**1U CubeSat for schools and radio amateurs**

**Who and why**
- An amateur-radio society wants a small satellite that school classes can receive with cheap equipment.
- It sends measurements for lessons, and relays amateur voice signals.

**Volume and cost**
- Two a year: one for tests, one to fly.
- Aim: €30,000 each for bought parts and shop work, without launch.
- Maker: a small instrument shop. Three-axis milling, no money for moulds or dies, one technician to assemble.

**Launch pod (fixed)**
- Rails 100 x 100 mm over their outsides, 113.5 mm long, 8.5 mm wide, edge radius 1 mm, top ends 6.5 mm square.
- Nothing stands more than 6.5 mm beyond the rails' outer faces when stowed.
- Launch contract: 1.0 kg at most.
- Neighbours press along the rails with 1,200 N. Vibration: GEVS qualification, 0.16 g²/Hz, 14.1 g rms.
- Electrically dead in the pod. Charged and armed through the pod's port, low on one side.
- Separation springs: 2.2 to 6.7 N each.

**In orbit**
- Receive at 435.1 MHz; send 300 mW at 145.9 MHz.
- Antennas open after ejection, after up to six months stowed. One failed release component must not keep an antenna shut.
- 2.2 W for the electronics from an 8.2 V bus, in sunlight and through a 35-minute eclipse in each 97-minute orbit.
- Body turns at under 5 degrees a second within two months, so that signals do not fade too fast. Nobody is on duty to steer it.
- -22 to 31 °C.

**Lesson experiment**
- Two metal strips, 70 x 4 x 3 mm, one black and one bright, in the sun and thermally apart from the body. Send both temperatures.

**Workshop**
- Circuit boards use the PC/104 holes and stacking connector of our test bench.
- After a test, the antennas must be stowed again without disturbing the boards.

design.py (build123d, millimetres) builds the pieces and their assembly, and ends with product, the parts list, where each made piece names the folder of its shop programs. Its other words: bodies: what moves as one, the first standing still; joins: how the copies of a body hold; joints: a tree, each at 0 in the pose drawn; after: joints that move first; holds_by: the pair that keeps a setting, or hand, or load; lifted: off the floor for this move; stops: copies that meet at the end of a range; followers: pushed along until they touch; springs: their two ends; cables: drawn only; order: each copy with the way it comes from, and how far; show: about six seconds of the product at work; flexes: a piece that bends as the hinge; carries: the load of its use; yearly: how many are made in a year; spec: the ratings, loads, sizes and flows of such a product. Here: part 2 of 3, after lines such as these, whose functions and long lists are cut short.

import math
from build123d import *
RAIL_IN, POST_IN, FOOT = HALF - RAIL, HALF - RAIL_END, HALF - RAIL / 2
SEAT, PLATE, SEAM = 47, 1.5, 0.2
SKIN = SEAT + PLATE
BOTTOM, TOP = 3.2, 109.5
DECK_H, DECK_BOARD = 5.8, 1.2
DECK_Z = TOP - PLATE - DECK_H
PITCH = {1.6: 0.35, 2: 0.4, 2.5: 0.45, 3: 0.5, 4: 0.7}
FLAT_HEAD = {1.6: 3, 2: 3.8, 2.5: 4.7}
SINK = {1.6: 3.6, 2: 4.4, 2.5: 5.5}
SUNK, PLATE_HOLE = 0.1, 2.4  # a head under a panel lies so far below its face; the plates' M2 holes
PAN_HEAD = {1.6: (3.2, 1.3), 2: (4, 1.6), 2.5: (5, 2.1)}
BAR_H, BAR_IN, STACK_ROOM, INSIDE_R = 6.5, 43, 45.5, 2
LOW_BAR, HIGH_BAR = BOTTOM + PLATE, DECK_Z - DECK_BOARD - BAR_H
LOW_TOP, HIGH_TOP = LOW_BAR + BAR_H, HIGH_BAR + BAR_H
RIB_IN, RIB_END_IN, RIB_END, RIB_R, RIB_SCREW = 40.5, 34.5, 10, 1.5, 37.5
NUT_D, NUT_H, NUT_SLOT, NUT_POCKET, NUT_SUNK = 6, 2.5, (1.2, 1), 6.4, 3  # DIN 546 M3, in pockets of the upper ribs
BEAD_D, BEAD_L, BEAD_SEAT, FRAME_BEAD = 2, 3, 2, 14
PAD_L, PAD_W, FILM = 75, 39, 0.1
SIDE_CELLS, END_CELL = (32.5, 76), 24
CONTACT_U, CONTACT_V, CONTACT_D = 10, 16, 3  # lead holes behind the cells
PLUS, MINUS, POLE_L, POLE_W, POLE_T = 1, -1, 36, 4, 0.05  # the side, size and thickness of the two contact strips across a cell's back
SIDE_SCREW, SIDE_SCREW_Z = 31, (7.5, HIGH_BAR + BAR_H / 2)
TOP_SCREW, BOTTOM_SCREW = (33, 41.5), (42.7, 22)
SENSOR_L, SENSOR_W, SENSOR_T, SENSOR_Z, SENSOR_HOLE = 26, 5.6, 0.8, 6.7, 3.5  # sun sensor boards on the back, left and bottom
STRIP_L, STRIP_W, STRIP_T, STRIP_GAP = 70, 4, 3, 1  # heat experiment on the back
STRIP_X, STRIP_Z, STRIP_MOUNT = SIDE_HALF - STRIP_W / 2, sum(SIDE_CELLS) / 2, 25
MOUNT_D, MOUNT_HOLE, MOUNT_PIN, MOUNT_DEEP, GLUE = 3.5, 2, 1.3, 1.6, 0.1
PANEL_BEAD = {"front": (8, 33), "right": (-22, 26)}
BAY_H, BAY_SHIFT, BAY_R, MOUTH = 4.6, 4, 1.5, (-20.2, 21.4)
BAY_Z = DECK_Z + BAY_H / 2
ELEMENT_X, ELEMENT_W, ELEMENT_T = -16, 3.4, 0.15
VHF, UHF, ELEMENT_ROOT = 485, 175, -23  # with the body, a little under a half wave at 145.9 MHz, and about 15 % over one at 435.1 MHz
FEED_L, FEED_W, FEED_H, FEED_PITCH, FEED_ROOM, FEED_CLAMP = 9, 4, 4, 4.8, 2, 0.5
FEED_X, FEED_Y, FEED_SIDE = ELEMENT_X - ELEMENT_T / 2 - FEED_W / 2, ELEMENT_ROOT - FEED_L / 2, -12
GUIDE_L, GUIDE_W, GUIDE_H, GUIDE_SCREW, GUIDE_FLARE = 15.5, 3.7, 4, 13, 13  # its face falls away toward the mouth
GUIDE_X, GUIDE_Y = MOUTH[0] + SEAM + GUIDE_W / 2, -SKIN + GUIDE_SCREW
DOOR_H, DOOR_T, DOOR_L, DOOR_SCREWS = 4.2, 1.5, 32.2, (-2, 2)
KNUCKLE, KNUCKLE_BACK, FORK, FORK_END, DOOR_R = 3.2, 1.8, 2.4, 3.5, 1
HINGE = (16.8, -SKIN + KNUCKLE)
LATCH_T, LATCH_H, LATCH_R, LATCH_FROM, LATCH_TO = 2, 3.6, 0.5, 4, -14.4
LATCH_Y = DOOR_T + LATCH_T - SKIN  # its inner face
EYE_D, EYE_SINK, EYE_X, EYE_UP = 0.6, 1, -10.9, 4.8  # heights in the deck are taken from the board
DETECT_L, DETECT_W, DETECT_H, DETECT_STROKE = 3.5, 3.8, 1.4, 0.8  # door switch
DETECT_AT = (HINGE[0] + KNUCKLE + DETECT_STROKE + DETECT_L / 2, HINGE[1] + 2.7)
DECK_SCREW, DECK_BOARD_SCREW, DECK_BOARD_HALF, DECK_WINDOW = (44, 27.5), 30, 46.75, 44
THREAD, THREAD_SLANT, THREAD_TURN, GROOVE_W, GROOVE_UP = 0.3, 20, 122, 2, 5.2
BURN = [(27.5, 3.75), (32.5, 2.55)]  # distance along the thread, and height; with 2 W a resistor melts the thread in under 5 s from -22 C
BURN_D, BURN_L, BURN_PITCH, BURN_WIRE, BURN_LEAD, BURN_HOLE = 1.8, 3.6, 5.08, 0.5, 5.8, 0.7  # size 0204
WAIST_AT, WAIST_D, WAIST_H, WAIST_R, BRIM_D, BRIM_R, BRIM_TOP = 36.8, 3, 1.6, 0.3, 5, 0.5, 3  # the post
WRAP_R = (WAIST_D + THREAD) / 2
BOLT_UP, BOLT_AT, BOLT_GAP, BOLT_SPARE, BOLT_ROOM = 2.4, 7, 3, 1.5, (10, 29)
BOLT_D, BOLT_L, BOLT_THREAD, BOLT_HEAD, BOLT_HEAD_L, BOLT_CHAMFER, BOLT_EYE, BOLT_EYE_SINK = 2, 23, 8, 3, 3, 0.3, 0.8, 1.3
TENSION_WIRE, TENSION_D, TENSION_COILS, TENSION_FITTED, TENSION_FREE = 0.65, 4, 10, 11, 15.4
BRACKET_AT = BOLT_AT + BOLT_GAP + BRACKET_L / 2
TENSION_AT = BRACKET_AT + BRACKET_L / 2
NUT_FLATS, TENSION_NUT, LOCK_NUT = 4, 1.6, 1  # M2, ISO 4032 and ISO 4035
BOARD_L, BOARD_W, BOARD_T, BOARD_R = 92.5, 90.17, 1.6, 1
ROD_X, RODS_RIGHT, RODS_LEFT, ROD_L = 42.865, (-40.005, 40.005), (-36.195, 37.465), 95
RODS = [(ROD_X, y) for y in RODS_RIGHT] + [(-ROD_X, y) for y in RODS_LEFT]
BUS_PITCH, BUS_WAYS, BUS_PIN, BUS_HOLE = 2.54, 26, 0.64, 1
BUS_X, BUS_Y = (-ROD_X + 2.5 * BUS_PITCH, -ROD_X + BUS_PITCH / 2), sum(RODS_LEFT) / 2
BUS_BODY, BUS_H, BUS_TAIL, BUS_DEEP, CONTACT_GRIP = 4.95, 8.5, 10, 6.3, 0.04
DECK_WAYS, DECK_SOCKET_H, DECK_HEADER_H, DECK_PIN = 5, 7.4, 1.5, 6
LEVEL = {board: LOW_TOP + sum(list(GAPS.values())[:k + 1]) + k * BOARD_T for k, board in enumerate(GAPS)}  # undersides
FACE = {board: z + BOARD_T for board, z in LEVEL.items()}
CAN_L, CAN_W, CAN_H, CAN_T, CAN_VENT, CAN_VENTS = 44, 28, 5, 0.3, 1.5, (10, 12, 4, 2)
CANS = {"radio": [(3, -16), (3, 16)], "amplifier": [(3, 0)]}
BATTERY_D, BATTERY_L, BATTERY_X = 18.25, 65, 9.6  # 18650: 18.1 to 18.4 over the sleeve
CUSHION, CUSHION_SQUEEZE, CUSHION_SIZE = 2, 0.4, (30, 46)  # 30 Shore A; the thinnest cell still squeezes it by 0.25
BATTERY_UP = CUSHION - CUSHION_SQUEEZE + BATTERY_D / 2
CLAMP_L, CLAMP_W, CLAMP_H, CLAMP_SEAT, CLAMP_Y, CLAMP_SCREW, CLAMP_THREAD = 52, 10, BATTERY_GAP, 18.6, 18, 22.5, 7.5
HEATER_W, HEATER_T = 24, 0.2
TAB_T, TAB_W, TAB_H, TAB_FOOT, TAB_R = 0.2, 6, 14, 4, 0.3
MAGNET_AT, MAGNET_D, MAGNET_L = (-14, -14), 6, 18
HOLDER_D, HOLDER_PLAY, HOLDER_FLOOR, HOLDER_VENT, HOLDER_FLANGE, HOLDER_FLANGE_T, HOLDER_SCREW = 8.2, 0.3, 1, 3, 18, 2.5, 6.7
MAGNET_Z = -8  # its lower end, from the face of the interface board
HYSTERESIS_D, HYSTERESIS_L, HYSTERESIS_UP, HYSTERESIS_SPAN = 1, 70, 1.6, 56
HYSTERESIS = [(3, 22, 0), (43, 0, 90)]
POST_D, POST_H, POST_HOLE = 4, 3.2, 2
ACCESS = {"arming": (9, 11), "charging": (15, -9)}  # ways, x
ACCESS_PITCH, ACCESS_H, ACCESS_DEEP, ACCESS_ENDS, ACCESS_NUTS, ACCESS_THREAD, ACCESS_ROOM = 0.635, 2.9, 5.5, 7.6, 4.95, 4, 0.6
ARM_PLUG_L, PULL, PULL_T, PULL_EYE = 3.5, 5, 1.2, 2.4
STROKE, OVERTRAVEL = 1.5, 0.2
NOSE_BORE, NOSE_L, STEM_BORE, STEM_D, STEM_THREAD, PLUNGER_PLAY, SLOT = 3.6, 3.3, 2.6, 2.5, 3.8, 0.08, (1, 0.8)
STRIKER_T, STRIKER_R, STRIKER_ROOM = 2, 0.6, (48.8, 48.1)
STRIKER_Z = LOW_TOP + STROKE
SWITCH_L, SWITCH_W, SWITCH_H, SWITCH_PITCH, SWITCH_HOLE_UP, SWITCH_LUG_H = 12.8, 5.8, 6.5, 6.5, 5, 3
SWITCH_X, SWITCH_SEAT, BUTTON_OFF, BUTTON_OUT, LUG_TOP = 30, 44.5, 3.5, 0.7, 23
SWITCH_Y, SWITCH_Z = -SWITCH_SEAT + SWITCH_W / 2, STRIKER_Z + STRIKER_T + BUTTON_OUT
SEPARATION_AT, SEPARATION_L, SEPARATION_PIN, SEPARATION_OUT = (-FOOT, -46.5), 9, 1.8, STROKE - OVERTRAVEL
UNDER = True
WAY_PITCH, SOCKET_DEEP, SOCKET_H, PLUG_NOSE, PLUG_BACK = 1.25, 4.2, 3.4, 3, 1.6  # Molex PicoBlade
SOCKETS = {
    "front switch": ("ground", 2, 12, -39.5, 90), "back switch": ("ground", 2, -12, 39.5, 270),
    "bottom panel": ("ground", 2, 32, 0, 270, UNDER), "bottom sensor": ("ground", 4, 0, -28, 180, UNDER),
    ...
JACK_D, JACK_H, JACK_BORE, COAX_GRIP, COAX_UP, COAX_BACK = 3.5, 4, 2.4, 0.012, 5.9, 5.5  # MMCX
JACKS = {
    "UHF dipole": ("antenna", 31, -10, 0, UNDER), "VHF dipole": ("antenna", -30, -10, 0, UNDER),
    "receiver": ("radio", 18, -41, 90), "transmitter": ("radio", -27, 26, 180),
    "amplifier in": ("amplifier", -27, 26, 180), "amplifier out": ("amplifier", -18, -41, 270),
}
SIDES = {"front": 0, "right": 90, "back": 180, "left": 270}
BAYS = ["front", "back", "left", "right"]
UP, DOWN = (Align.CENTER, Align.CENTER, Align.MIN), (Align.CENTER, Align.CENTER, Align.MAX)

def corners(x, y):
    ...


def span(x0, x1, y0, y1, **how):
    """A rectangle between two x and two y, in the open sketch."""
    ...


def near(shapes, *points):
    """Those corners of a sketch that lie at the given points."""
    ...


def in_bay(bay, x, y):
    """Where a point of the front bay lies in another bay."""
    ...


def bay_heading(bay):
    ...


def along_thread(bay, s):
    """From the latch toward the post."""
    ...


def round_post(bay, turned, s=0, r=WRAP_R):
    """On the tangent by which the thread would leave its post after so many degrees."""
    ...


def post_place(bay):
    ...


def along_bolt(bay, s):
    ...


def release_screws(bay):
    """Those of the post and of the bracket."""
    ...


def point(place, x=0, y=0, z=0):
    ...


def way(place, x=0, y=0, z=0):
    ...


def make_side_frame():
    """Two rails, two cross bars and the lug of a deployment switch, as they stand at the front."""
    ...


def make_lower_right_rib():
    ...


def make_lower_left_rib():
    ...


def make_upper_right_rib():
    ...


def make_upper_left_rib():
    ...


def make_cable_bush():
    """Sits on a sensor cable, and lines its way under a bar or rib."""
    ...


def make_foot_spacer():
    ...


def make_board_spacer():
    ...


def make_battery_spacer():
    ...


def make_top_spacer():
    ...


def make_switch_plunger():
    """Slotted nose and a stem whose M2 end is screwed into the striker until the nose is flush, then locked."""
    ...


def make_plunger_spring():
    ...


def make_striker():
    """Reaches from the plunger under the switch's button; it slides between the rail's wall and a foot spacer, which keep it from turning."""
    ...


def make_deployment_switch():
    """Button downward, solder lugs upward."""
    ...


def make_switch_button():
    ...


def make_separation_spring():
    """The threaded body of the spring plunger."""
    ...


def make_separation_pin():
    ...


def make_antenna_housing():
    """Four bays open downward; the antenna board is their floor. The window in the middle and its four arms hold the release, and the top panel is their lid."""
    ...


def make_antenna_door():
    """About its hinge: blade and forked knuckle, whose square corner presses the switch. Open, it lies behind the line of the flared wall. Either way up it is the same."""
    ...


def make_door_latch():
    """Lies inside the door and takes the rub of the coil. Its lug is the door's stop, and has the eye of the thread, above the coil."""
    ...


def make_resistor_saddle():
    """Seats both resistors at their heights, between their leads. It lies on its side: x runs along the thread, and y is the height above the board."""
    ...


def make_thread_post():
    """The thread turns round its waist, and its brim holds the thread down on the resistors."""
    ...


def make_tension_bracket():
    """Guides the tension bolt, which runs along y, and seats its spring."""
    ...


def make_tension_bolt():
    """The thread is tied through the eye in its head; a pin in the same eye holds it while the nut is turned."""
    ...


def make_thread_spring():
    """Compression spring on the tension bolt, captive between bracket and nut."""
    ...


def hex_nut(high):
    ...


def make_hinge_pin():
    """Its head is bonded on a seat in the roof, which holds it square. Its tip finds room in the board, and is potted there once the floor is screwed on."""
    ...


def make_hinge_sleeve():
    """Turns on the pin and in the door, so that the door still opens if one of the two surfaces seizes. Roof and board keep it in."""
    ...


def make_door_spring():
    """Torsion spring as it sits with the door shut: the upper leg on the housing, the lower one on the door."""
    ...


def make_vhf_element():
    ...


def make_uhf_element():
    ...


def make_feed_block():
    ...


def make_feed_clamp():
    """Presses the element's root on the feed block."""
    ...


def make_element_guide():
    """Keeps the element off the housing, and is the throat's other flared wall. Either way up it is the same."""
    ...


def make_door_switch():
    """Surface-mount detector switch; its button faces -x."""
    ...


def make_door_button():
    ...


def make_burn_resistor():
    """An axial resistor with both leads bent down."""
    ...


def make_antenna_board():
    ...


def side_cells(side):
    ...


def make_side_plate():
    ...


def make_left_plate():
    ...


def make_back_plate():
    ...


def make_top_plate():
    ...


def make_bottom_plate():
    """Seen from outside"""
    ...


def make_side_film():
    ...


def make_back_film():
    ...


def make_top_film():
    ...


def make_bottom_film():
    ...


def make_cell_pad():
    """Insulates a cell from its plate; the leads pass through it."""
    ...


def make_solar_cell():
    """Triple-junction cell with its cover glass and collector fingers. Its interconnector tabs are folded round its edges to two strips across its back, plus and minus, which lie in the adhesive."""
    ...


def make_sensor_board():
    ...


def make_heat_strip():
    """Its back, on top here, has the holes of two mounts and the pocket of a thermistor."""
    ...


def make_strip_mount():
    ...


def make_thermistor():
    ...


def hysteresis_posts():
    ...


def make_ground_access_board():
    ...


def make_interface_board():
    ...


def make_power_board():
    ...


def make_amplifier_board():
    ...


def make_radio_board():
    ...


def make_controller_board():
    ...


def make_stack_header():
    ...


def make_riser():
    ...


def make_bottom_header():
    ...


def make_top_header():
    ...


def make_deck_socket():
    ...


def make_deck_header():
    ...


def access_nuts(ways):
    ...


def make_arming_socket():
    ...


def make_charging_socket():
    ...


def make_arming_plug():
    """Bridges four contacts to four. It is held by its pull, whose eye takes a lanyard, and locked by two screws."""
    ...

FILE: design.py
def make_screening_can():
    """A lid with four folded walls; its corners stay open, and vent it with the holes."""
    bend = 2 * CAN_T
    with BuildPart() as part:
        for plane, across, along in ((Plane.XZ, CAN_L, CAN_W), (Plane.YZ, CAN_W, CAN_L)):
            with BuildSketch(plane) as section:
                span(-across / 2, across / 2, 0, CAN_H)
                span(CAN_T - across / 2, across / 2 - CAN_T, 0, CAN_H - CAN_T, mode=Mode.SUBTRACT)
                fillet(near(section.vertices(), (-across / 2, CAN_H), (across / 2, CAN_H)), bend)
                fillet(near(section.vertices(), (CAN_T - across / 2, CAN_H - CAN_T), (across / 2 - CAN_T, CAN_H - CAN_T)), bend - CAN_T)
            extrude(amount=along / 2 - bend - CAN_T, both=True)
        with GridLocations(*CAN_VENTS):
            Hole(CAN_VENT / 2)
    return part.part


def make_battery_cell():
    with BuildPart() as part:
        Cylinder(BATTERY_D / 2, BATTERY_L - 1.2, align=UP)
        chamfer(part.edges(), 0.4)
        Cylinder(6.6 / 2, BATTERY_L, align=UP)
    return part.part


def make_battery_cushion():
    with BuildPart() as part:
        with BuildSketch():
            RectangleRounded(*CUSHION_SIZE, 2)
        extrude(amount=CUSHION)
    return part.part


def make_battery_clamp():
    """A bridge over both cells, lying on its side: y is the height above the board. It is screwed to the power board below and the amplifier board above."""
    inside, seat = BATTERY_X + CLAMP_SEAT / 2, BATTERY_UP + (BATTERY_D - CLAMP_SEAT) / 2
    with BuildPart() as part:
        with BuildSketch() as plan:
            span(-CLAMP_L / 2, CLAMP_L / 2, 0, CLAMP_H)
            fillet(plan.vertices().group_by(Axis.Y)[-1], 2)
            span(-inside, inside, 0, seat, mode=Mode.SUBTRACT)
            span(-BATTERY_X, BATTERY_X, 0, seat + CLAMP_SEAT / 4, mode=Mode.SUBTRACT)
            with Locations((-BATTERY_X, seat), (BATTERY_X, seat)):
                Circle(CLAMP_SEAT / 2, mode=Mode.SUBTRACT)
        extrude(amount=CLAMP_W / 2, both=True)
        with Locations(*[Plane((s * CLAMP_SCREW, y, 0), z_dir=(0, out, 0)) for s in (1, -1) for y, out in ((0, -1), (CLAMP_H, 1))]):
            Hole(2.5 / 2, CLAMP_THREAD)  # M2.5
            Hole((2.5 - PITCH[2.5]) / 2, CLAMP_THREAD + 3 * PITCH[2.5])
    return part.part


def make_battery_heater():
    """A foil that lies over both cells, between the clamps, with their thermistor in it."""
    with BuildPart() as part:
        with BuildSketch(Plane.XZ):
            SlotCenterToCenter(2 * BATTERY_X, BATTERY_D + 2 * HEATER_T)
            SlotCenterToCenter(2 * BATTERY_X, BATTERY_D, mode=Mode.SUBTRACT)
            span(-CLAMP_L, CLAMP_L, -BATTERY_D, 0, mode=Mode.SUBTRACT)
        extrude(amount=HEATER_W / 2, both=True)
    return part.part


def make_battery_tab():
    """Nickel strip that comes welded to the cell; its foot is soldered to the board."""
    with BuildPart() as part:
        with BuildSketch(Plane.XZ) as section:
            span(0, TAB_FOOT, 0, TAB_T)
            span(0, TAB_T, 0, TAB_H)
            fillet(near(section.vertices(), (0, 0)), TAB_R + TAB_T)
            fillet(near(section.vertices(), (TAB_T, TAB_T)), TAB_R)
        extrude(amount=TAB_W / 2, both=True)
    return part.part


def make_magnet_holder():
    """Its flange sits on the interface board, with the magnet's middle near the plane of the hysteresis rods."""
    with BuildPart() as part:
        with Locations((0, 0, MAGNET_Z - HOLDER_FLOOR)):
            Cylinder(HOLDER_D / 2, MAGNET_L + HOLDER_FLOOR, align=UP)
        chamfer(part.edges(), 0.3)
        Cylinder(HOLDER_FLANGE / 2, HOLDER_FLANGE_T, align=UP)
        with Locations((0, 0, MAGNET_Z)):
            Cylinder((MAGNET_D + GLUE) / 2, MAGNET_L, align=UP, mode=Mode.SUBTRACT)
        Hole(HOLDER_VENT / 2)
        with GridLocations(2 * HOLDER_SCREW, 0, 2, 1):
            Hole(2 / 2)  # M2
    return part.part


def make_magnet():
    with BuildPart() as part:
        Cylinder(MAGNET_D / 2, MAGNET_L, align=UP)
        chamfer(part.edges(), 0.2)
    return part.part


def make_hysteresis_rod():
    with BuildPart() as part:
        Cylinder(HYSTERESIS_D / 2, HYSTERESIS_L, rotation=(0, 90, 0))
    return part.part


def make_rod_holder():
    with BuildPart() as part:
        Cylinder(POST_D / 2, POST_H, align=UP)
        Cylinder((POST_HOLE - GLUE) / 2, BOARD_T, align=DOWN)
        chamfer(part.edges().group_by(Axis.Z)[0] + part.edges().group_by(Axis.Z)[-1], 0.2)
        with Locations(Plane.YZ), Locations((0, HYSTERESIS_UP)):
            Hole((HYSTERESIS_D + GLUE) / 2, POST_D)
    return part.part


# ================================================================ Connectors and fasteners
def plug_nose(ways, grip=0):
    """The section of a PicoBlade plug's nose, with its key."""
    with BuildSketch(Plane.XZ) as nose:
        with Locations((0, SOCKET_H / 2)):
            Rectangle((ways - 1) * WAY_PITCH + 1.8 + grip, 2.2)
        with Locations((0, SOCKET_H / 2 + 1.1)):
            Rectangle(1, 0.6)
    return nose.sketch


def socket(ways):
    nose = plug_nose(ways)
    with BuildPart() as part:
        Box((ways - 1) * WAY_PITCH + 3, SOCKET_DEEP, SOCKET_H, align=(Align.CENTER, Align.MIN, Align.MIN))
        with Locations((0, SOCKET_DEEP / 2)):  # solder tabs
            Box((ways - 1) * WAY_PITCH + 6.4, 2.2, 0.25, align=UP)
        with Locations((0, SOCKET_DEEP + 0.5)), GridLocations(WAY_PITCH, 0, ways, 1):
            Box(0.3, 1, 0.25, align=UP)
        extrude(nose, -PLUG_NOSE, mode=Mode.SUBTRACT)
    return part.part


def plug(ways):
    nose = plug_nose(ways, CONTACT_GRIP)
    with BuildPart() as part:
        with Locations((0, 0, SOCKET_H / 2)):
            Box((ways - 1) * WAY_PITCH + 3, PLUG_BACK, SOCKET_H - 0.4, align=(Align.CENTER, Align.MAX, Align.CENTER))
        extrude(nose, -PLUG_NOSE)
    return part.part


def make_coax_jack():
    with BuildPart() as part:
        Box(JACK_D + 0.3, JACK_D + 0.3, 1, align=UP)
        Cylinder(JACK_D / 2, JACK_H, align=UP)
        with Locations((0, 0, JACK_H)):
            Hole(JACK_BORE / 2, 2.5)
    return part.part


def make_coax_plug():
    """Right-angle plug; its cable leaves toward -y."""
    with BuildPart() as part:
        with Locations((0, 0, JACK_H)):
            Cylinder((JACK_BORE + COAX_GRIP) / 2, 2.3, align=DOWN)
            Box(JACK_D, JACK_D, 2 * (COAX_UP - JACK_H), align=UP)
        with Locations((0, 0, COAX_UP)):
            Cylinder(2.4 / 2, COAX_BACK, rotation=(90, 0, 0), align=UP)
    return part.part


def screw(d, length, pan=False):
    """ISO 7046 countersunk or ISO 7045 pan head, with its cross recess."""
    across, high = PAN_HEAD[d] if pan else (FLAT_HEAD[d], 0)
    with BuildPart() as part:
        Cylinder(d / 2, length, align=DOWN)
        chamfer(part.edges().group_by(Axis.Z)[0], 0.12 * d)
        if pan:
            Cylinder(across / 2, high, align=UP)
            fillet(part.edges().group_by(Axis.Z)[-1], 0.55 * high)
        else:
            Cone(d / 2, SINK[d] / 2, (SINK[d] - d) / 2, align=DOWN)
            Cylinder(across / 2, length, align=DOWN, mode=Mode.INTERSECT)
        for plane in (Plane.XZ, Plane.YZ):
            with BuildSketch(plane):
                Polygon((-d / 2, high), (-d / 8, high - d / 2), (d / 8, high - d / 2), (d / 2, high), align=None)
            extrude(amount=d / 9, both=True, mode=Mode.SUBTRACT)
    return part.part


def make_stack_rod():
    with BuildPart() as part:
        Cylinder(3 / 2, ROD_L, align=DOWN)
        chamfer(part.edges(), 0.35)
    return part.part


def make_stack_nut():
    with BuildPart() as part:
        Cylinder(NUT_D / 2, NUT_H, align=UP)
        chamfer(part.edges(), 0.2)
        Hole(3 / 2)
        with Locations((0, 0, NUT_H)):
            Box(NUT_D, *NUT_SLOT, align=DOWN, mode=Mode.SUBTRACT)
    return part.part


# ================================================================ Places
FLIP = Rot(180, 0, 0)
FRAMES = [Rot(0, 0, SIDES[side]) for side in ("front", "back")]
PANEL = {side: Rot(0, 0, turn) * Plane.XZ.offset(SEAT).location for side, turn in SIDES.items()}  # x along the face, y up, z outward
PANEL["top"], PANEL["bottom"] = Pos(0, 0, TOP - PLATE), Pos(0, 0, LOW_BAR) * FLIP
CELLS = [(side, Pos(0, z, PLATE), turn) for side in SIDES for z, turn in zip(side_cells(side), (0, 180))]  # panel, place, and the turn of its pad
CELLS += [("top", Pos(s * END_CELL, 0, PLATE) * Rot(0, 0, 90), turn) for s, turn in ((-1, 180), (1, 0))]
CELLS += [("bottom", Rot(0, 0, turn) * Pos(0, END_CELL, PLATE), 180) for turn in (0, 180)]
SENSORS = {"back": Pos(0, SENSOR_Z, PLATE), "left": Pos(0, SENSOR_Z, PLATE), "bottom": Pos(0, 0, PLATE)}
STRIP_BACK = PLATE + FILM + STRIP_GAP
STRIPS = [PANEL["back"] * Pos(s * STRIP_X, STRIP_Z, STRIP_BACK) * Rot(0, 0, 90) * FLIP for s in (-1, 1)]
BEADS = [frame * Pos(FRAME_BEAD, -BAR_IN - BEAD_SEAT, HIGH_BAR + BAR_H / 2) * Rot(-90, 0, 0) for frame in FRAMES]
BEADS += [strip * Pos(0, 0, -BEAD_SEAT) for strip in STRIPS] + [PANEL[side] * Pos(*at) * FLIP for side, at in PANEL_BEAD.items()]
HOLDER = Pos(*MAGNET_AT, FACE["interface"])


def bay_place(bay, x=0, y=0):
    """At half the bay's height; what goes into a mirrored bay is turned upside down."""
    return Pos(*in_bay(bay, x, y), BAY_Z) * Rot(0, 0, bay_heading(bay)) * (FLIP if bay in ("left", "right") else Pos())


def bay_floor(bay, x, y):
    return Pos(*in_bay(bay, x, y), DECK_Z) * Rot(0, 0, bay_heading(bay))


def under_bay(bay, x, y):
    return bay_floor(bay, x, y) * Pos(0, 0, -DECK_BOARD) * FLIP


def element_place(bay):
    return bay_place(bay, ELEMENT_X + ELEMENT_T / 2, ELEMENT_ROOT) * Plane((0, 0, 0), (0, -1, 0), (-1, 0, 0)).location


def bolt_place(bay, s):
    """On the axis of a tension bolt, with z along it."""
    return along_bolt(bay, s) * Pos(0, 0, BOLT_UP) * Rot(-90, 0, 0)


def on_board(board, x, y, turn, under=False):
    """On a board, or hanging under it."""
    low, high = (HIGH_TOP, DECK_Z) if board == "antenna" else (LEVEL[board], FACE[board])
    return Pos(x, y, low) * Rot(0, 0, turn) * Rot(0, 180, 0) if under else Pos(x, y, high) * Rot(0, 0, turn)


def socket_place(name):
    return on_board(SOCKETS[name][0], *SOCKETS[name][2:])


def sockets(ways):
    return [socket_place(name) for name in SOCKETS if SOCKETS[name][1] == ways]


def access_place(socket):
    return on_board("ground", ACCESS[socket][1], SEAT - SEAM, SIDES["back"], UNDER)


if __name__ == "__main__":
    frame, plain_plate, side_film, pad, cell = make_side_frame(), make_side_plate(), make_side_film(), make_cell_pad(), make_solar_cell()
    panel_screw, rib_screw, deck_screw, door_screw = screw(2, 5), screw(2.5, 8), screw(2, 12), screw(1.6, 3)
    feed_screw, board_screw, switch_screw, clamp_screw = screw(1.6, 4, True), screw(2, 4, True), screw(2, 8, True), screw(2.5, 8, True)

    def copies(piece, places):
        return [place * piece for place in places]

    def on_rods(*heights):
        return [Pos(x, y, z) for z in heights for x, y in RODS]

    def on_bus(*heights):
        return [Pos(x, BUS_Y, z) for z in heights for x in BUS_X]

    strip = make_heat_strip()
    assembly = Compound(children=[
        FRAMES[0] * frame,  # Black side frame-1
        FRAMES[1] * frame,  # Silver side frame-1
        Pos(0, 0, LOW_BAR) * make_lower_right_rib(),  # Lower right rib-1
        Pos(0, 0, LOW_BAR) * Rot(0, 0, 180) * make_lower_left_rib(),  # Lower left rib-1
        Pos(0, 0, HIGH_BAR) * make_upper_right_rib(),  # Upper right rib-1
        Pos(0, 0, HIGH_BAR) * Rot(0, 0, 180) * make_upper_left_rib(),  # Upper left rib-1
        *copies(rib_screw, [PANEL[side] * Pos(s * RIB_SCREW, z + BAR_H / 2, -SUNK) for side in ("front", "back") for z in (LOW_BAR, HIGH_BAR) for s in (1, -1)]),  # Rib screw
        *copies(make_cable_bush(), [PANEL[side] * Pos(0, SENSOR_Z, inside - SEAT) for side, inside in (("left", RIB_IN), ("back", BAR_IN))]),  # Cable bush
        *copies(make_stack_rod(), on_rods(LOW_BAR + 1 + ROD_L)),  # Stack rod
        *copies(make_foot_spacer(), on_rods(LOW_TOP)),  # Foot spacer
        *copies(make_board_spacer(), on_rods(*[FACE[board] for board in ("ground", "interface", "amplifier", "radio")])),  # Board spacer
        *copies(make_battery_spacer(), on_rods(FACE["power"])),  # Battery spacer
        *copies(make_top_spacer(), on_rods(FACE["controller"])),  # Top spacer
        *copies(make_stack_nut(), on_rods(HIGH_TOP - NUT_SUNK)),  # Stack nut

        *copies(make_switch_plunger(), [f * Pos(FOOT, -FOOT) for f in FRAMES]),  # Switch plunger
        *copies(make_plunger_spring(), [f * Pos(FOOT, -FOOT, NOSE_L) for f in FRAMES]),  # Plunger spring
        *copies(make_striker(), [f * Pos(FOOT, -FOOT, STRIKER_Z) for f in FRAMES]),  # Striker
        *copies(make_deployment_switch(), [f * Pos(SWITCH_X, SWITCH_Y, SWITCH_Z) for f in FRAMES]),  # Deployment switch
        *copies(make_switch_button(), [f * Pos(SWITCH_X + BUTTON_OFF, SWITCH_Y, SWITCH_Z - BUTTON_OUT) for f in FRAMES]),  # Deployment switch button
        *copies(switch_screw, [f * Pos(SWITCH_X + s * SWITCH_PITCH / 2, SWITCH_W - SWITCH_SEAT, SWITCH_Z + SWITCH_HOLE_UP) * Rot(-90, 0, 0) for f in FRAMES for s in (1, -1)]),  # Switch screw
        *copies(make_separation_spring(), [f * Pos(*SEPARATION_AT, OVERTRAVEL) for f in FRAMES]),  # Separation plunger
        *copies(make_separation_pin(), [f * Pos(*SEPARATION_AT) for f in FRAMES]),  # Separation pin

        Pos(0, 0, LEVEL["ground"]) * make_ground_access_board(),  # Ground access board-1
        Pos(0, 0, LEVEL["interface"]) * make_interface_board(),  # Interface board-1
        Pos(0, 0, LEVEL["power"]) * make_power_board(),  # Power board-1
        Pos(0, 0, LEVEL["amplifier"]) * make_amplifier_board(),  # Amplifier board-1
        Pos(0, 0, LEVEL["radio"]) * make_radio_board(),  # Radio board-1
        Pos(0, 0, LEVEL["controller"]) * make_controller_board(),  # Controller board-1
        *copies(make_bottom_header(), on_bus(FACE["ground"])),  # Bottom header
        *copies(make_stack_header(), on_bus(FACE["interface"], FACE["power"], FACE["amplifier"], FACE["radio"])),  # Stack header
        *copies(make_riser(), on_bus(FACE["power"] + BUS_H)),  # Riser
        *copies(make_top_header(), on_bus(FACE["controller"])),  # Top header
        Pos(0, 0, FACE["controller"]) * make_deck_socket(),  # Deck socket-1
        access_place("arming") * make_arming_socket(),  # Arming socket-1
        access_place("charging") * make_charging_socket(),  # Charging socket-1
        access_place("arming") * make_arming_plug(),  # Arming plug-1
        *copies(screw(1.6, 6, True), [access_place("arming") * Pos(x, -ARM_PLUG_L, z) * Rot(90, 0, 0) for x, z in access_nuts(ACCESS["arming"][0])]),  # Arming screw
        *copies(make_screening_can(), [Pos(*at, FACE[board]) for board, places in CANS.items() for at in places]),  # Screening can
        Pos(0, 0, FACE["power"]) * make_battery_cushion(),  # Battery cushion-1
        *copies(make_battery_cell(), [Pos(0, 0, FACE["power"] + BATTERY_UP) * Rot(0, 0, turn) * Pos(BATTERY_X, BATTERY_L / 2) * Rot(90, 0, 0) for turn in (0, 180)]),  # Battery cell
        *copies(make_battery_tab(), [Pos(x, y, FACE["power"]) * Rot(0, 0, math.copysign(90, y)) for x, y in corners(BATTERY_X, BATTERY_L / 2)]),  # Battery tab
        *copies(make_battery_clamp(), [Pos(0, s * CLAMP_Y, FACE["power"]) * Rot(90, 0, 0) for s in (-1, 1)]),  # Battery clamp
        Pos(0, 0, FACE["power"] + BATTERY_UP) * make_battery_heater(),  # Battery heater-1
        *copies(clamp_screw, [Pos(x, y, LEVEL["power"]) * FLIP for x, y in corners(CLAMP_SCREW, CLAMP_Y)] + [Pos(x, y, FACE["amplifier"]) for x, y in corners(CLAMP_SCREW, CLAMP_Y)]),  # Clamp screw
        HOLDER * make_magnet_holder(),  # Magnet holder-1
        HOLDER * Pos(0, 0, MAGNET_Z) * make_magnet(),  # Magnet-1
        *copies(board_screw, [HOLDER * Pos(s * HOLDER_SCREW, 0, -BOARD_T) * FLIP for s in (1, -1)]),  # Board screw
        *copies(make_rod_holder(), [on_board("interface", *post) for post in hysteresis_posts()]),  # Rod holder
        *copies(make_hysteresis_rod(), [on_board("interface", *at) * Pos(0, 0, HYSTERESIS_UP) for at in HYSTERESIS]),  # Hysteresis rod
        *copies(socket(2), sockets(2)),  # Socket 2 way
        *copies(plug(2), sockets(2)),  # Plug 2 way
        *copies(socket(4), sockets(4)),  # Socket 4 way
        *copies(plug(4), sockets(4)),  # Plug 4 way
        *copies(make_coax_jack(), [on_board(*at) for at in JACKS.values()]),  # Coax jack
        *copies(make_coax_plug(), [on_board(*at) for at in JACKS.values()]),  # Coax plug

        Pos(0, 0, HIGH_TOP) * make_antenna_board(),  # Antenna board-1
        Pos(0, 0, DECK_Z) * make_antenna_housing(),  # Antenna housing-1
        Pos(0, 0, HIGH_TOP - DECK_HEADER_H) * make_deck_header(),  # Deck header-1
        *copies(board_screw, [Pos(x, y, HIGH_TOP) * FLIP for x, y in corners(DECK_BOARD_SCREW, DECK_BOARD_SCREW)]),  # Board screw
        *copies(deck_screw, [Pos(x, y, DECK_Z + DECK_H - SUNK) for x, y in corners(*DECK_SCREW)]),  # Deck screw
        *copies(make_uhf_element(), [element_place(bay) for bay in BAYS[:2]]),  # UHF element
        *copies(make_vhf_element(), [element_place(bay) for bay in BAYS[2:]]),  # VHF element
        *copies(make_feed_block(), [bay_floor(bay, FEED_X, FEED_Y) for bay in BAYS]),  # Feed block
        *copies(make_element_guide(), [Pos(0, 0, (GUIDE_H - BAY_H) / 2) * bay_place(bay, GUIDE_X, GUIDE_Y) for bay in BAYS]),  # Element guide
        *copies(make_feed_clamp(), [element_place(bay) * Pos(FEED_L / 2, 0) * FLIP for bay in BAYS]),  # Feed clamp
        *copies(feed_screw, [element_place(bay) * Pos((FEED_L + s * FEED_PITCH) / 2, 0, -FEED_CLAMP) * FLIP for bay in BAYS for s in (1, -1)]),  # Element screw
        *copies(feed_screw, [under_bay(bay, FEED_X, FEED_Y) for bay in BAYS]),  # Feed screw
        *copies(screw(1.6, 5, True), [under_bay(bay, GUIDE_X, GUIDE_Y) for bay in BAYS]),  # Guide screw
        *copies(make_antenna_door(), [bay_place(bay, *HINGE) for bay in BAYS]),  # Antenna door
        *copies(make_door_latch(), [bay_floor(bay, 0, LATCH_Y - LATCH_T / 2) for bay in BAYS]),  # Door latch
        *copies(door_screw, [bay_place(bay, x, -SKIN) * Rot(90, 0, 0) for bay in BAYS for x in DOOR_SCREWS]),  # Door screw
        *copies(make_door_spring(), [bay_place(bay, *HINGE) * Rot(0, 0, -90) for bay in BAYS]),  # Door spring
        *copies(make_hinge_pin(), [bay_floor(bay, *HINGE) for bay in BAYS]),  # Hinge pin
        *copies(make_hinge_sleeve(), [bay_place(bay, *HINGE) for bay in BAYS]),  # Hinge sleeve
        *copies(make_door_switch(), [bay_floor(bay, *DETECT_AT) for bay in BAYS]),  # Door switch
        *copies(make_door_button(), [bay_floor(bay, HINGE[0] + KNUCKLE, DETECT_AT[1]) * Pos(0, 0, DETECT_H / 2) for bay in BAYS]),  # Door switch button
        *copies(make_burn_resistor(), [along_thread(bay, s) * Pos(0, 0, up) for bay in BAYS for s, up in BURN]),  # Burn resistor
        *copies(make_resistor_saddle(), [along_thread(bay, BURN[0][0]) * Plane.YZ.location for bay in BAYS]),  # Resistor saddle
        *copies(make_thread_post(), [post_place(bay) for bay in BAYS]),  # Thread post
        *copies(make_tension_bracket(), [along_bolt(bay, BRACKET_AT) for bay in BAYS]),  # Tension bracket
        *copies(feed_screw, [Pos(x, y, HIGH_TOP) * FLIP for bay in BAYS for x, y in release_screws(bay)]),  # Release screw
        *copies(make_tension_bolt(), [bolt_place(bay, BOLT_AT) for bay in BAYS]),  # Tension bolt
        *copies(make_thread_spring(), [bolt_place(bay, TENSION_AT) for bay in BAYS]),  # Thread spring
        *copies(hex_nut(TENSION_NUT), [bolt_place(bay, TENSION_AT + TENSION_FITTED) for bay in BAYS]),  # Tension nut
        *copies(hex_nut(LOCK_NUT), [bolt_place(bay, TENSION_AT + TENSION_FITTED + TENSION_NUT) for bay in BAYS]),  # Lock nut

        *copies(plain_plate, [PANEL["front"], PANEL["right"]]),  # Side plate
        PANEL["back"] * make_back_plate(),  # Back plate-1
        PANEL["left"] * make_left_plate(),  # Left plate-1
        PANEL["top"] * make_top_plate(),  # Top plate-1
        PANEL["bottom"] * make_bottom_plate(),  # Bottom plate-1
        *copies(side_film, [PANEL[side] * Pos(0, 0, PLATE) for side in ("front", "right", "left")]),  # Side film
        PANEL["back"] * Pos(0, 0, PLATE) * make_back_film(),  # Back film-1
        PANEL["top"] * Pos(0, 0, PLATE) * make_top_film(),  # Top film-1
        PANEL["bottom"] * Pos(0, 0, PLATE) * make_bottom_film(),  # Bottom film-1
        *copies(pad, [PANEL[side] * place * Rot(0, 0, turn) for side, place, turn in CELLS]),  # Cell pad
        *copies(cell, [PANEL[side] * place * Pos(0, 0, FILM + POLE_T) for side, place, turn in CELLS]),  # Solar cell
        *copies(panel_screw, [PANEL[side] * Pos(s * SIDE_SCREW, z, PLATE) for side in SIDES for z in SIDE_SCREW_Z for s in (1, -1)]),  # Panel screw
        *copies(panel_screw, [PANEL[side] * Pos(x, y, PLATE) for side, at in (("top", TOP_SCREW), ("bottom", BOTTOM_SCREW)) for x, y in corners(*at)]),  # Panel screw
        *copies(make_sensor_board(), [PANEL[side] * place for side, place in SENSORS.items()]),  # Sensor board
        STRIPS[0] * strip,  # Black heat strip-1
        STRIPS[1] * strip,  # Bright heat strip-1
        *copies(make_strip_mount(), [place * Pos(s * STRIP_MOUNT, 0, STRIP_GAP / 2) for place in STRIPS for s in (1, -1)]),  # Strip mount
        *copies(make_thermistor(), BEADS),  # Thermistor
    ])


# ================================================================ Harness
def cable(d, finish, *route, on="body", to=None):
    """Straight runs from corner to corner, joined by bends of a little over three diameters. Its far end may go with another body."""
    route, through = [Vector(p) for p in route], []
    ways = [(b - a).normalized() for a, b in zip(route, route[1:])]
    through.append((route[0], ways[0]))
    for corner, before, after in zip(route[1:], ways, ways[1:]):
        back = 3.2 * d * math.tan(math.radians(before.get_angle(after)) / 2)
        through += [(corner - before * back, before), (corner + after * back, after)]
    through.append((route[-1], ways[-1]))
    bodies = [on] * (len(through) - 1) + [to or on]
    return {"d": d, "finish": finish, "through": [[body, [round(v, 2) for v in p], [round(v, 3) for v in w]] for body, (p, w) in zip(bodies, through)]}


def to_plug(name, out, side=0):
    """The last two points of a lead: so far in front of its plug, and the plug's back."""
    return [point(socket_place(name), side, -PLUG_BACK - y, SOCKET_H / 2) for y in (out, 0)]


def to_jack(name, out):
    return [point(on_board(*JACKS[name]), 0, -COAX_BACK - y, COAX_UP) for y in (out, 0)]


def from_above(z, ends):
    """A lead that climbs or falls from height z to the point in front of its plug."""
    return [(*ends[0][:2], z), *ends]

def contact(panel, n, pole, behind=0):
    """Where a lead meets the plus or minus strip of a panel's first (n = 0) or second cell, in a hole of its pad."""
    place, turn = [(place, turn) for side, place, turn in CELLS if side == panel][n]
    return point(PANEL[panel] * place, pole * CONTACT_U, CONTACT_V * math.cos(math.radians(turn)), FILM - behind)


def series_link(panel):
    """From the first cell's minus to the second cell's plus: it crosses over where both cells lie the same way round."""
    behind = FILM + PLATE + 1.2
    return cable(WIRE, "white plastic", contact(panel, 0, MINUS), contact(panel, 0, MINUS, behind), contact(panel, 1, PLUS, behind), contact(panel, 1, PLUS))


def panel_lead(panel, k):
    """The first cell's plus (k = 0) or the second cell's minus, to the panel's socket. Those of top and bottom lie in loops, so that the panel can be lifted clear or laid aside."""
    out = {"left": 7.5 - k, "right": 14 - 4 * k, "front": 7 + 1.5 * k, "top": 29 - WAY_PITCH * k, "bottom": 15 - 2 * k}.get(panel, 5 + 1.5 * k)
    start, ends = contact(panel, k, (PLUS, MINUS)[k]), to_plug(panel + " panel", out, (k - 0.5) * WAY_PITCH)
    (x, y, z), (x0, y0, z0) = ends[0], start
    above = max(z0, z + 7 * WIRE)  # room for two bends
    wall, past_link = 1.1 - SEAT, z0 + 2.5
    high, aside = 3.2, 7.4 - WAY_PITCH * k
    low, far = LOW_BAR + 2.8 + 2 * k, (26, -24)[k]
    route = {"front": [(x0, y, z0), (x, y, above)], "back": [(x0, y, z0), (x, y, above)], "right": [(x, y0, z0), *[(x, y, z0)] * k],
             "left": [(wall, y0, z0), (wall, 0, past_link), (wall, y, past_link), (x, y, past_link)] if k else [(wall, y0, z0), (wall, y, z0), (x, y, above)],
             "top": [(x0, y0, DECK_Z + high), *[point(socket_place("top panel"), aside, -PLUG_BACK - ahead, high) for ahead in (13, out)]],
             "bottom": [(x0, y0, low), (x0 / 2, far, low), (abs(far), far, low), (abs(far), -far, low), (x, -far, low)]}[panel]
    return cable(WIRE, ("red plastic", "black plastic")[k], start, *route, *ends)


def switch_lead(frame, name, k):
    """From the side of the near (k = 0) or the far lug."""
    pole, z = (k - 0.5) * WAY_PITCH, SWITCH_Z + SWITCH_H + SWITCH_LUG_H - 1
    lug, edge = SWITCH_X + (k - 0.5) * 4 * BUS_PITCH, SWITCH_X - SWITCH_L / 2 - 2
    return cable(WIRE, "yellow plastic", point(frame, lug, SWITCH_Y + pole, z), point(frame, edge, SWITCH_Y + pole, z), *to_plug(name, 3, pole))


def burn_thread(bay):
    r, low, brim, step = (BURN_D + THREAD) / 2, WAIST_H - THREAD / 2, math.sqrt((BRIM_D / 2) ** 2 - WRAP_R ** 2), THREAD_TURN / 3
    (main, high), (spare, up) = BURN
    run, fall = WAIST_AT - brim - spare, up - low
    slopes = [0, math.atan2(high - up, spare - main), math.atan2(fall, run) + math.asin(r / math.hypot(run, fall))]
    over = [(s + r * math.sin((a + b) / 2) / math.cos((b - a) / 2), z + r * math.cos((a + b) / 2) / math.cos((b - a) / 2)) for (s, z), a, b in zip(BURN, slopes, slopes[1:])]
    held = [point(along_thread(bay, s), z=z) for s, z in ((THREAD, EYE_UP), *over, (WAIST_AT - brim, low))]
    held += [point(round_post(bay, k * step, WRAP_R * math.tan(math.radians(step / 2))), z=low) for k in range(3)]
    held += [point(along_bolt(bay, brim), z=low), point(bolt_place(bay, BOLT_AT - BOLT_HEAD_L - THREAD))]
    at_latch = [(*in_bay(bay, EYE_X, y), DECK_Z + EYE_UP) for y in (LATCH_Y, LATCH_Y - LATCH_T - 2 * THREAD)]
    at_bolt = [point(bolt_place(bay, BOLT_AT - BOLT_HEAD_L / 2), y=s * (BOLT_HEAD + THREAD) / 2) for s in (1, -1)]
    return [cable(THREAD, "white plastic", *held, to=f"{bay} tensioner"), cable(THREAD, "white plastic", *at_latch, on=f"{bay} door"), cable(THREAD, "white plastic", *at_bolt, on=f"{bay} tensioner")]


WIRE, PAIR, SENSOR_CABLE, COAX = 0.8, 0.9, 1.3, 1.4
BEAD_END = [point(bead, 0, 0, BEAD_L) for bead in BEADS]
HEATER_END = (BATTERY_X + (BATTERY_D + SENSOR_CABLE) / 2 + HEATER_T, 0, FACE["power"] + BATTERY_UP + 1)

# Supply rails and what they reach:
#   Panels, 4.7 V and 0.45 A each: red and black leads to the power board, from top and bottom by way of the stack connector; opposite panels share one converter,
#     which holds them at their peak-power voltage; the cells are charged only above 0 C, and only while the stop circuit is closed
#   Battery, 2 x 18650 in series, 7.4 V nominal and 8.4 V full, 2.6 Ah, protected at 3 A: four tabs on the power board
#   Battery bus, held at 8.2 V by a converter on the power board, 0.35 A: stack connector to the amplifier; four-core cable to the battery's heater (0.12 A) and thermistor
#   Ground supply, 12 V and 0.3 A: charging socket and stack connector to the charger on the power board
#   5 V, 1 A: stack connector to the radio; deck connector to the antenna board, its release circuits and door switches; one burn resistor at a time takes 0.42 A
#   3.3 V, 0.5 A: stack connector to interface board and controller; sensor cables to the panels, each limited to 10 mA
#   Stop circuit: the arming plug and both deployment switches (yellow leads) lie in series on the ground access board; the battery is off while one of them is open.
#     After ten minutes of free flight the power board bridges the switches. The plug stays out on the bench, and goes in through the pod's port
#   Sensors: panel sun sensors and thermistors to the interface board, the bottom one by way of the stack connector; frame and strip thermistors to the controller
#   Radio: coaxial cables from UHF dipole to receiver, transmitter to amplifier, amplifier to VHF dipole
CABLES = [
    *[series_link(panel) for panel in PANEL],
    *[panel_lead(panel, k) for panel in PANEL for k in (0, 1)],
    *[switch_lead(frame, name, k) for frame, name in zip(FRAMES, ("front switch", "back switch")) for k in (0, 1)],
    cable(SENSOR_CABLE, "blue plastic", (-SKIN, 0, SENSOR_Z), (-33, 0, SENSOR_Z), (-33, -15, SENSOR_Z), (-27, -28, SENSOR_Z), *from_above(SENSOR_Z, to_plug("left sensor", 5))),
    cable(SENSOR_CABLE, "blue plastic", (0, SKIN, SENSOR_Z), (0, 31, SENSOR_Z), (26, 31, SENSOR_Z), *from_above(SENSOR_Z, to_plug("back sensor", 5))),
    cable(SENSOR_CABLE, "blue plastic", (0, 0, BOTTOM), *[(x, y, LOW_BAR + 5) for x, y in ((0, 0), (0, 24), (-22, 24), (-22, -14))], *to_plug("bottom sensor", 12.4)),
    cable(SENSOR_CABLE, "white plastic", HEATER_END, *to_plug("heater", 6.8)),
    *[cable(PAIR, "white plastic", BEAD_END[k], point(BEADS[k], 0, 0, BEAD_L + turn), *to_plug(name, 2.5))
      for k, turn, name in ((0, 2.5, "black frame"), (1, 2.5, "silver frame"), (4, 4.5, "front thermistor"), (5, 3.5, "right thermistor"))],
    *[cable(PAIR, "white plastic", BEAD_END[k], point(BEADS[k], 0, 0, BEAD_L + 4.6), *from_above(STRIP_Z, to_plug(name, 8.4))) for k, name in ((2, "black strip"), (3, "bright strip"))],
    cable(COAX, "#b87333 plastic", *to_jack("UHF dipole", 25.5)[::-1], *to_jack("receiver", 7.5)),
    cable(COAX, "#b87333 plastic", *to_jack("transmitter", 9.5)[::-1], *to_jack("amplifier in", 9.5)),
    cable(COAX, "#b87333 plastic", *to_jack("amplifier out", 6.5)[::-1], *to_jack("VHF dipole", 25.5)),
    *[part for bay in BAYS for part in burn_thread(bay)],
]


# ================================================================ Product
def named(piece, *numbers):
    return [f"{piece}-{n}" for n in numbers]


def first(piece, count, after=0):
    return named(piece, *range(after + 1, after + count + 1))


def made(folder, material, finish, **more):
    return {"folder": folder, "material": material, "finish": finish, **more}


def bought(name, finish, material, grams, **more):
    return {"bought": name, "finish": finish, "material": material, "grams": grams, **more}


def thread(male, d, z0, z1):
    return [{"male": male, "d": d, "pitch": PITCH[d], "from": [0, 0, z0], "to": [0, 0, z1]}]


def flat_screw(d, length, grams):
    return bought(f"ISO 7046 M{d}x{length} countersunk screw, A2 stainless, with thread lock", "stainless steel", "stainless steel 304", grams, threads=thread(True, d, (d - SINK[d]) / 2, -length))


def access_nano_d(socket, grams):
    ways = ACCESS[socket][0]
    nuts = [{"male": False, "d": 1.6, "pitch": PITCH[1.6], "from": [x, 0, z], "to": [x, ACCESS_THREAD, z]} for x, z in access_nuts(ways)]
    return bought(f"nano-D socket, single row, {ways} way, keyed shell with M1.6 jack nuts, surface mount, 1 A a contact", "nickel", ALUMINIUM, grams, threads=nuts)


def strip_element(length, grams):
    return bought(f"superelastic nickel-titanium strip {ELEMENT_W} x {ELEMENT_T} x {length}, straight-set, Af -30 C, coated with white PTFE, root bare and punched",
                  "white paint", "nickel-titanium", grams, flexible=True)


def put(pieces, side, travel):
    return {"put": [pieces] if isinstance(pieces, str) else list(pieces), "from": list(side), "travel": travel}


def group(name, steps, side, travel):
    return [{"group": name, "steps": steps}, put("@" + name, side, travel)]


def connector(name, kind):
    """The copy that is the socket or the plug of a lead."""
    ways = SOCKETS[name][1]
    return f"{kind} {ways} way-{[n for n in SOCKETS if SOCKETS[n][1] == ways].index(name) + 1}"


def on(board, table):
    return [name for name, at in table.items() if at[0] == board]


def coax(name, kind):
    return f"Coax {kind}-{list(JACKS).index(name) + 1}"


ABOVE, BELOW = (0, 0, 1), (0, 0, -1)
ALUMINIUM, STAINLESS = "aluminium 6061-T6", "stainless steel 303"
BOARDS = {"ground": "Ground access board-1", "interface": "Interface board-1", "power": "Power board-1", "amplifier": "Amplifier board-1",
          "radio": "Radio board-1", "controller": "Controller board-1", "antenna": "Antenna board-1"}
HEADERS = {"ground": first("Bottom header", 2), "interface": first("Stack header", 2), "power": first("Stack header", 2, 2), "amplifier": first("Stack header", 2, 4),
           "radio": first("Stack header", 2, 6), "controller": first("Top header", 2)}
RISERS = first("Riser", 2)
SPACERS = {"ground": first("Foot spacer", 4), "interface": first("Board spacer", 4), "power": first("Board spacer", 4, 4), "amplifier": first("Battery spacer", 4),
           "radio": first("Board spacer", 4, 8), "controller": first("Board spacer", 4, 12)}
PLATES = dict(zip(PANEL, ("Side plate-1", "Side plate-2", "Back plate-1", "Left plate-1", "Top plate-1", "Bottom plate-1")))
FILMS = dict(zip(PANEL, ("Side film-1", "Side film-2", "Back film-1", "Side film-3", "Top film-1", "Bottom film-1")))
SIDE_FRAMES = ["Black side frame-1", "Silver side frame-1"]
HEAT_STRIPS = ["Black heat strip-1", "Bright heat strip-1"]
ELEMENTS = first("UHF element", 2) + first("VHF element", 2)
FEET = list(zip((1, 2), ("front", "back"), FRAMES, SIDE_FRAMES))
NUMBERED_BAYS = list(enumerate(BAYS, 1))
FRAME_LEADS, DIPOLE_LEADS = ["front switch", "back switch", "black frame", "silver frame"], ["receiver", "amplifier out"]
PANEL_LEADS = {"front": ["front panel", "front thermistor"], "right": ["right panel", "right thermistor"], "back": ["back panel", "back sensor", "black strip", "bright strip"],
               "left": ["left panel", "left sensor"], "top": ["top panel"], "bottom": ["bottom panel", "bottom sensor"]}


def plug_steps(names):
    return [put(connector(name, "Plug"), way(socket_place(name), y=-1), 4) for name in names]


def connector_steps(board):
    """The dipoles' cables are plugged to the deck first, and to the stack when the deck is on."""
    steps = [put(connector(name, "Socket"), way(socket_place(name), z=1), 15) for name in on(board, SOCKETS)]
    for name in on(board, JACKS):
        steps += [put(coax(name, kind), way(on_board(*JACKS[name]), z=1), 15) for kind in (("jack",) if name in DIPOLE_LEADS else ("jack", "plug"))]
    return steps


def board_steps(board):
    own = {
        "ground": [put(["Arming socket-1", "Charging socket-1"], BELOW, 10)],
        "interface": [put("Magnet holder-1", ABOVE, 20), put(first("Board screw", 2), BELOW, 10), put("Magnet-1", ABOVE, 25), put(first("Rod holder", 4), ABOVE, 10),
                      put("Hysteresis rod-1", (1, 0, 0), 90), put("Hysteresis rod-2", (0, 1, 0), 90)],
        "power": [put("Battery cushion-1", ABOVE, 10), *[put([f"Battery cell-{n}", *first("Battery tab", 2, 2 * n - 2)], ABOVE, 25) for n in (1, 2)],
                  put(first("Battery clamp", 2), ABOVE, 30), put(first("Clamp screw", 4), BELOW, 15), put("Battery heater-1", ABOVE, 20)],
        "amplifier": [put("Screening can-3", ABOVE, 10)],
        "radio": [put(first("Screening can", 2), ABOVE, 10)],
        "controller": [put("Deck socket-1", ABOVE, 10)],
    }
    steps = [{"put": [BOARDS[board]]}, *own.get(board, []), *[put(one, ABOVE, 20) for one in HEADERS[board]], *connector_steps(board), *plug_steps(["heater"] * (board == "power"))]
    return [put(SPACERS[board], ABOVE, 100), *[put(riser, ABOVE, 20) for riser in RISERS if board == "amplifier"], *group(board + " board", steps, ABOVE, 110),
            *[put(one, ABOVE, 15) for one in first("Clamp screw", 4, 4) if board == "amplifier"]]


def frame_steps(n, side, place, frame):
    inward = way(place, y=1)
    steps = [{"put": [frame]}, put(f"Striker-{n}", inward, 15), put(f"Plunger spring-{n}", BELOW, 12), put(f"Switch plunger-{n}", BELOW, 20),
             put([f"Deployment switch-{n}", f"Deployment switch button-{n}"], inward, 15), put(first("Switch screw", 2, 2 * n - 2), inward, 15),
             put([f"Separation plunger-{n}", f"Separation pin-{n}"], BELOW, 15), put(f"Thermistor-{n}", inward, 10)]
    return [*group(side + " frame", steps, way(place, y=-1), 30), put(first("Rib screw", 4, 4 * n - 4), way(place, y=-1), 15)]


def door_steps(n, bay):
    """Each door is pinned while the bay still lies open, and the door stands open too, so that its spring is wound only a little."""
    along, out = way(bay_place(bay), x=1), way(bay_place(bay), y=-1)
    door = [{"put": [f"Antenna door-{n}"]}, put(f"Door latch-{n}", way(bay_place(bay), y=1), 12), put(first("Door screw", 2, 2 * n - 2), out, 10), put(f"Door spring-{n}", along, 15),
            put(f"Hinge sleeve-{n}", ABOVE, 12)]
    return [*group(bay + " door", door, BELOW, 10), put(f"Hinge pin-{n}", ABOVE, 12)]


def bay_steps(n, bay):
    along = way(bay_place(bay), x=1)
    clamped = [{"put": [f"Feed block-{n}"]}, put(ELEMENTS[n - 1], along, 10), put(f"Feed clamp-{n}", along, 10), put(first("Element screw", 2, 2 * n - 2), along, 10)]
    ahead, behind = way(along_bolt(bay, 0), y=-1), way(along_bolt(bay, 0), y=1)
    tensioner = [{"put": [f"Tension bracket-{n}"]}, put(f"Tension bolt-{n}", ahead, 25), put(f"Thread spring-{n}", behind, 20), put(f"Tension nut-{n}", behind, 10),
                 put(f"Lock nut-{n}", behind, 10)]
    return [put(f"Resistor saddle-{n}", ABOVE, 10), put(first("Burn resistor", 2, 2 * n - 2), ABOVE, 10), put([f"Door switch-{n}", f"Door switch button-{n}"], ABOVE, 10),
            put(f"Thread post-{n}", ABOVE, 10), *group(bay + " tensioner", tensioner, ABOVE, 10), put(first("Release screw", 3, 3 * n - 3), BELOW, 12),
            put(f"Element guide-{n}", ABOVE, 10), put(f"Guide screw-{n}", BELOW, 12), *group(bay + " element", clamped, ABOVE, 10), put(f"Feed screw-{n}", BELOW, 12)]


def panel_steps(panel):
    """A panel is plugged in while it is held before its face, and then screwed on."""
    k = list(PANEL).index(panel)
    out, inward = way(PANEL[panel], z=1), way(PANEL[panel], z=-1)
    steps = [{"put": [PLATES[panel]]}, put(FILMS[panel], out, 10), put(first("Cell pad", 2, 2 * k), out, 10), put(first("Solar cell", 2, 2 * k), out, 10)]
    if panel in SENSORS:
        steps.append(put(f"Sensor board-{list(SENSORS).index(panel) + 1}", out, 10))
    if panel in PANEL_BEAD:
        steps.append(put(f"Thermistor-{list(PANEL_BEAD).index(panel) + 5}", inward, 10))
    if panel == "back":
        steps.append(put(first("Strip mount", 4), out, 10))
        for n, sample in enumerate(HEAT_STRIPS, 3):
            steps += group(sample[:-2].lower(), [{"put": [sample]}, put(f"Thermistor-{n}", inward, 10)], out, 10)
    bushes = [put(first("Cable bush", 2), BELOW, 10)] if panel == "bottom" else []
    return [*bushes, *plug_steps(PANEL_LEADS[panel]), *group(panel + " panel", steps, out, 20), put(first("Panel screw", 4, 4 * k), out, 12)]


FLOOR_STEPS = [{"put": [BOARDS["antenna"]]}, put("Deck header-1", BELOW, 10), *connector_steps("antenna"), *[step for n, bay in NUMBERED_BAYS for step in bay_steps(n, bay)]]
DECK_STEPS = [{"put": ["Antenna housing-1"]}, *[step for n, bay in NUMBERED_BAYS for step in door_steps(n, bay)],
              *group("deck floor", FLOOR_STEPS, BELOW, 15), put(first("Board screw", 4, 2), BELOW, 12)]
DOOR_SWITCH = "detector switch, surface mount, side plunger, 5 V 10 mA, 0.3 N"
DEPLOYMENT_SWITCH = "subminiature long-stroke microswitch, changeover, 30 V 2 A, 0.7 N"
TAGGED_CELL = "lithium-ion cell 18650 with solder tabs, 3.7 V 2.6 Ah"
SEPARATION = "stainless spring plunger M4 x 9, stroke 1.5 mm, 2.2 to 6.7 N, with thread lock"  # the forces of the CubeSat Design Specification

product = {
    "name": "1U CubeSat satellite",
    "yearly": 2,  # an engineering model and a flight model
    "pieces": {
        "Black side frame": made("side_frame", ALUMINIUM, "black anodised"),
        "Silver side frame": made("side_frame", ALUMINIUM, "#f0f0f0 anodised"),
        "Lower right rib": made("lower_right_rib", ALUMINIUM, "aluminium"),
        "Lower left rib": made("lower_left_rib", ALUMINIUM, "aluminium"),
        "Upper right rib": made("upper_right_rib", ALUMINIUM, "aluminium"),
        "Upper left rib": made("upper_left_rib", ALUMINIUM, "aluminium"),
        "Cable bush": made("cable_bush", "PC", "#d8c8a0 plastic"),
        "Foot spacer": made("foot_spacer", ALUMINIUM, "aluminium"),
        "Board spacer": made("board_spacer", ALUMINIUM, "aluminium"),
        "Battery spacer": made("battery_spacer", ALUMINIUM, "aluminium"),
        "Top spacer": made("top_spacer", ALUMINIUM, "aluminium"),
        "Switch plunger": made("switch_plunger", STAINLESS, "stainless steel", threads=thread(True, 2, STRIKER_Z + STRIKER_T - STEM_THREAD + 3 * PITCH[2], STRIKER_Z + STRIKER_T)),
        "Plunger spring": made("plunger_spring", "stainless steel 304", "stainless steel"),
        "Striker": made("striker", "stainless steel 304", "stainless steel", threads=thread(False, 2, 0, STRIKER_T)),
        "Ground access board": made("ground_access_board", "FR4", "green plastic"),
        "Interface board": made("interface_board", "FR4", "green plastic"),
        "Power board": made("power_board", "FR4", "green plastic"),
        "Amplifier board": made("amplifier_board", "FR4", "green plastic"),
        "Radio board": made("radio_board", "FR4", "green plastic"),
        "Controller board": made("controller_board", "FR4", "green plastic"),
        "Antenna board": made("antenna_board", "FR4", "green plastic"),
        "Sensor board": made("sensor_board", "FR4", "green plastic"),
        "Screening can": made("screening_can", "nickel silver", "nickel"),
        "Battery cushion": made("battery_cushion", "silicone", "grey rubber"),
        "Battery clamp": made("battery_clamp", ALUMINIUM, "#c9c5c8 anodised"),
        "Magnet holder": made("magnet_holder", ALUMINIUM, "aluminium"),
        "Rod holder": made("rod_holder", "brass C360", "gold"),
        "Antenna housing": made("antenna_housing", ALUMINIUM, "#c9c5c8 anodised"),
        "Feed block": made("feed_block", "brass C360", "gold"),
        "Feed clamp": made("feed_clamp", "stainless steel 304", "stainless steel"),
        "Thread post": made("thread_post", "brass C360", "gold"),
        "Thread spring": made("thread_spring", "stainless steel 304", "stainless steel"),
        "Tension bracket": made("tension_bracket", "brass C360", "gold"),
        "Tension bolt": made("tension_bolt", STAINLESS, "stainless steel", threads=thread(True, BOLT_D, BOLT_L - BOLT_THREAD, BOLT_L)),
        "Resistor saddle": made("resistor_saddle", "phenolic laminate", "#a8875a plastic"),  # PEEK on a flight deck
        "Element guide": made("element_guide", "acetal (POM)", "white plastic"),
        "Antenna door": made("antenna_door", "aluminium 7075-T6", "white paint"),
        "Door latch": made("door_latch", "stainless steel 304", "stainless steel"),
        "Door spring": made("door_spring", "stainless spring steel 301", "stainless steel", flexible=True),
        "Hinge pin": made("hinge_pin", STAINLESS, "stainless steel"),
        "Hinge sleeve": made("hinge_sleeve", "brass C360", "gold"),
        "Side plate": made("side_plate", ALUMINIUM, "#9c9ca6 anodised"),
        "Back plate": made("back_plate", ALUMINIUM, "#9c9ca6 anodised"),
        "Left plate": made("left_plate", ALUMINIUM, "#9c9ca6 anodised"),
        "Top plate": made("top_plate", ALUMINIUM, "#9c9ca6 anodised"),
        "Bottom plate": made("bottom_plate", ALUMINIUM, "#9c9ca6 anodised"),
        "Side film": made("side_film", "PET", "#d89a3c plastic"),
        "Back film": made("back_film", "PET", "#d89a3c plastic"),
        "Top film": made("top_film", "PET", "#d89a3c plastic"),
        "Bottom film": made("bottom_film", "PET", "#d89a3c plastic"),
        "Cell pad": made("cell_pad", "PET", "#f2efe6 plastic"),
        "Black heat strip": made("black_heat_strip", ALUMINIUM, "black anodised"),
        "Bright heat strip": made("bright_heat_strip", ALUMINIUM, "polished aluminium"),
        "Strip mount": made("strip_mount", "PC", "#d8c8a0 plastic"),

        "Solar cell": bought("triple-junction solar cell 74 x 38 with cover glass and bypass diode, 28 %, 2.35 V 0.45 A", "#1f3596 plastic", "glass", 2.6),
        # Nickel-titanium is rolled, set, cut and coated by its own makers, and comes finished
        "UHF element": strip_element(UHF, 0.6),
        "VHF element": strip_element(VHF, 1.6),
        "Battery heater": bought("polyimide foil heater 48 x 24, 68 ohm, 8.2 V 1 W, with NTC thermistor 10k and thermal fuse", "#d89a3c plastic", "polyimide", 0.5, flexible=True),
        "Battery cell": bought(TAGGED_CELL, "#2a62b8 plastic", "steel DC01", 46),
        "Battery tab": bought(TAGGED_CELL, "nickel", "nickel", 0.2),
        "Magnet": bought("AlNiCo 5 rod magnet 6 x 18, 0.3 A m2", "dark grey paint", "AlNiCo", 3.7),
        "Hysteresis rod": bought("annealed nickel-iron rod 1 x 70 (HyMu 80)", "nickel", "nickel-iron", 0.5),
        "Thermistor": bought("NTC bead thermistor 10k, 2 mm", "#c8642a plastic", "epoxy", 0.05),
        "Deployment switch": bought(DEPLOYMENT_SWITCH, "black plastic", "PBT-GF30", 0.7),
        "Deployment switch button": bought(DEPLOYMENT_SWITCH, "red plastic", "acetal (POM)", 0.02),
        "Door switch": bought(DOOR_SWITCH, "black plastic", "PBT-GF30", 0.05),
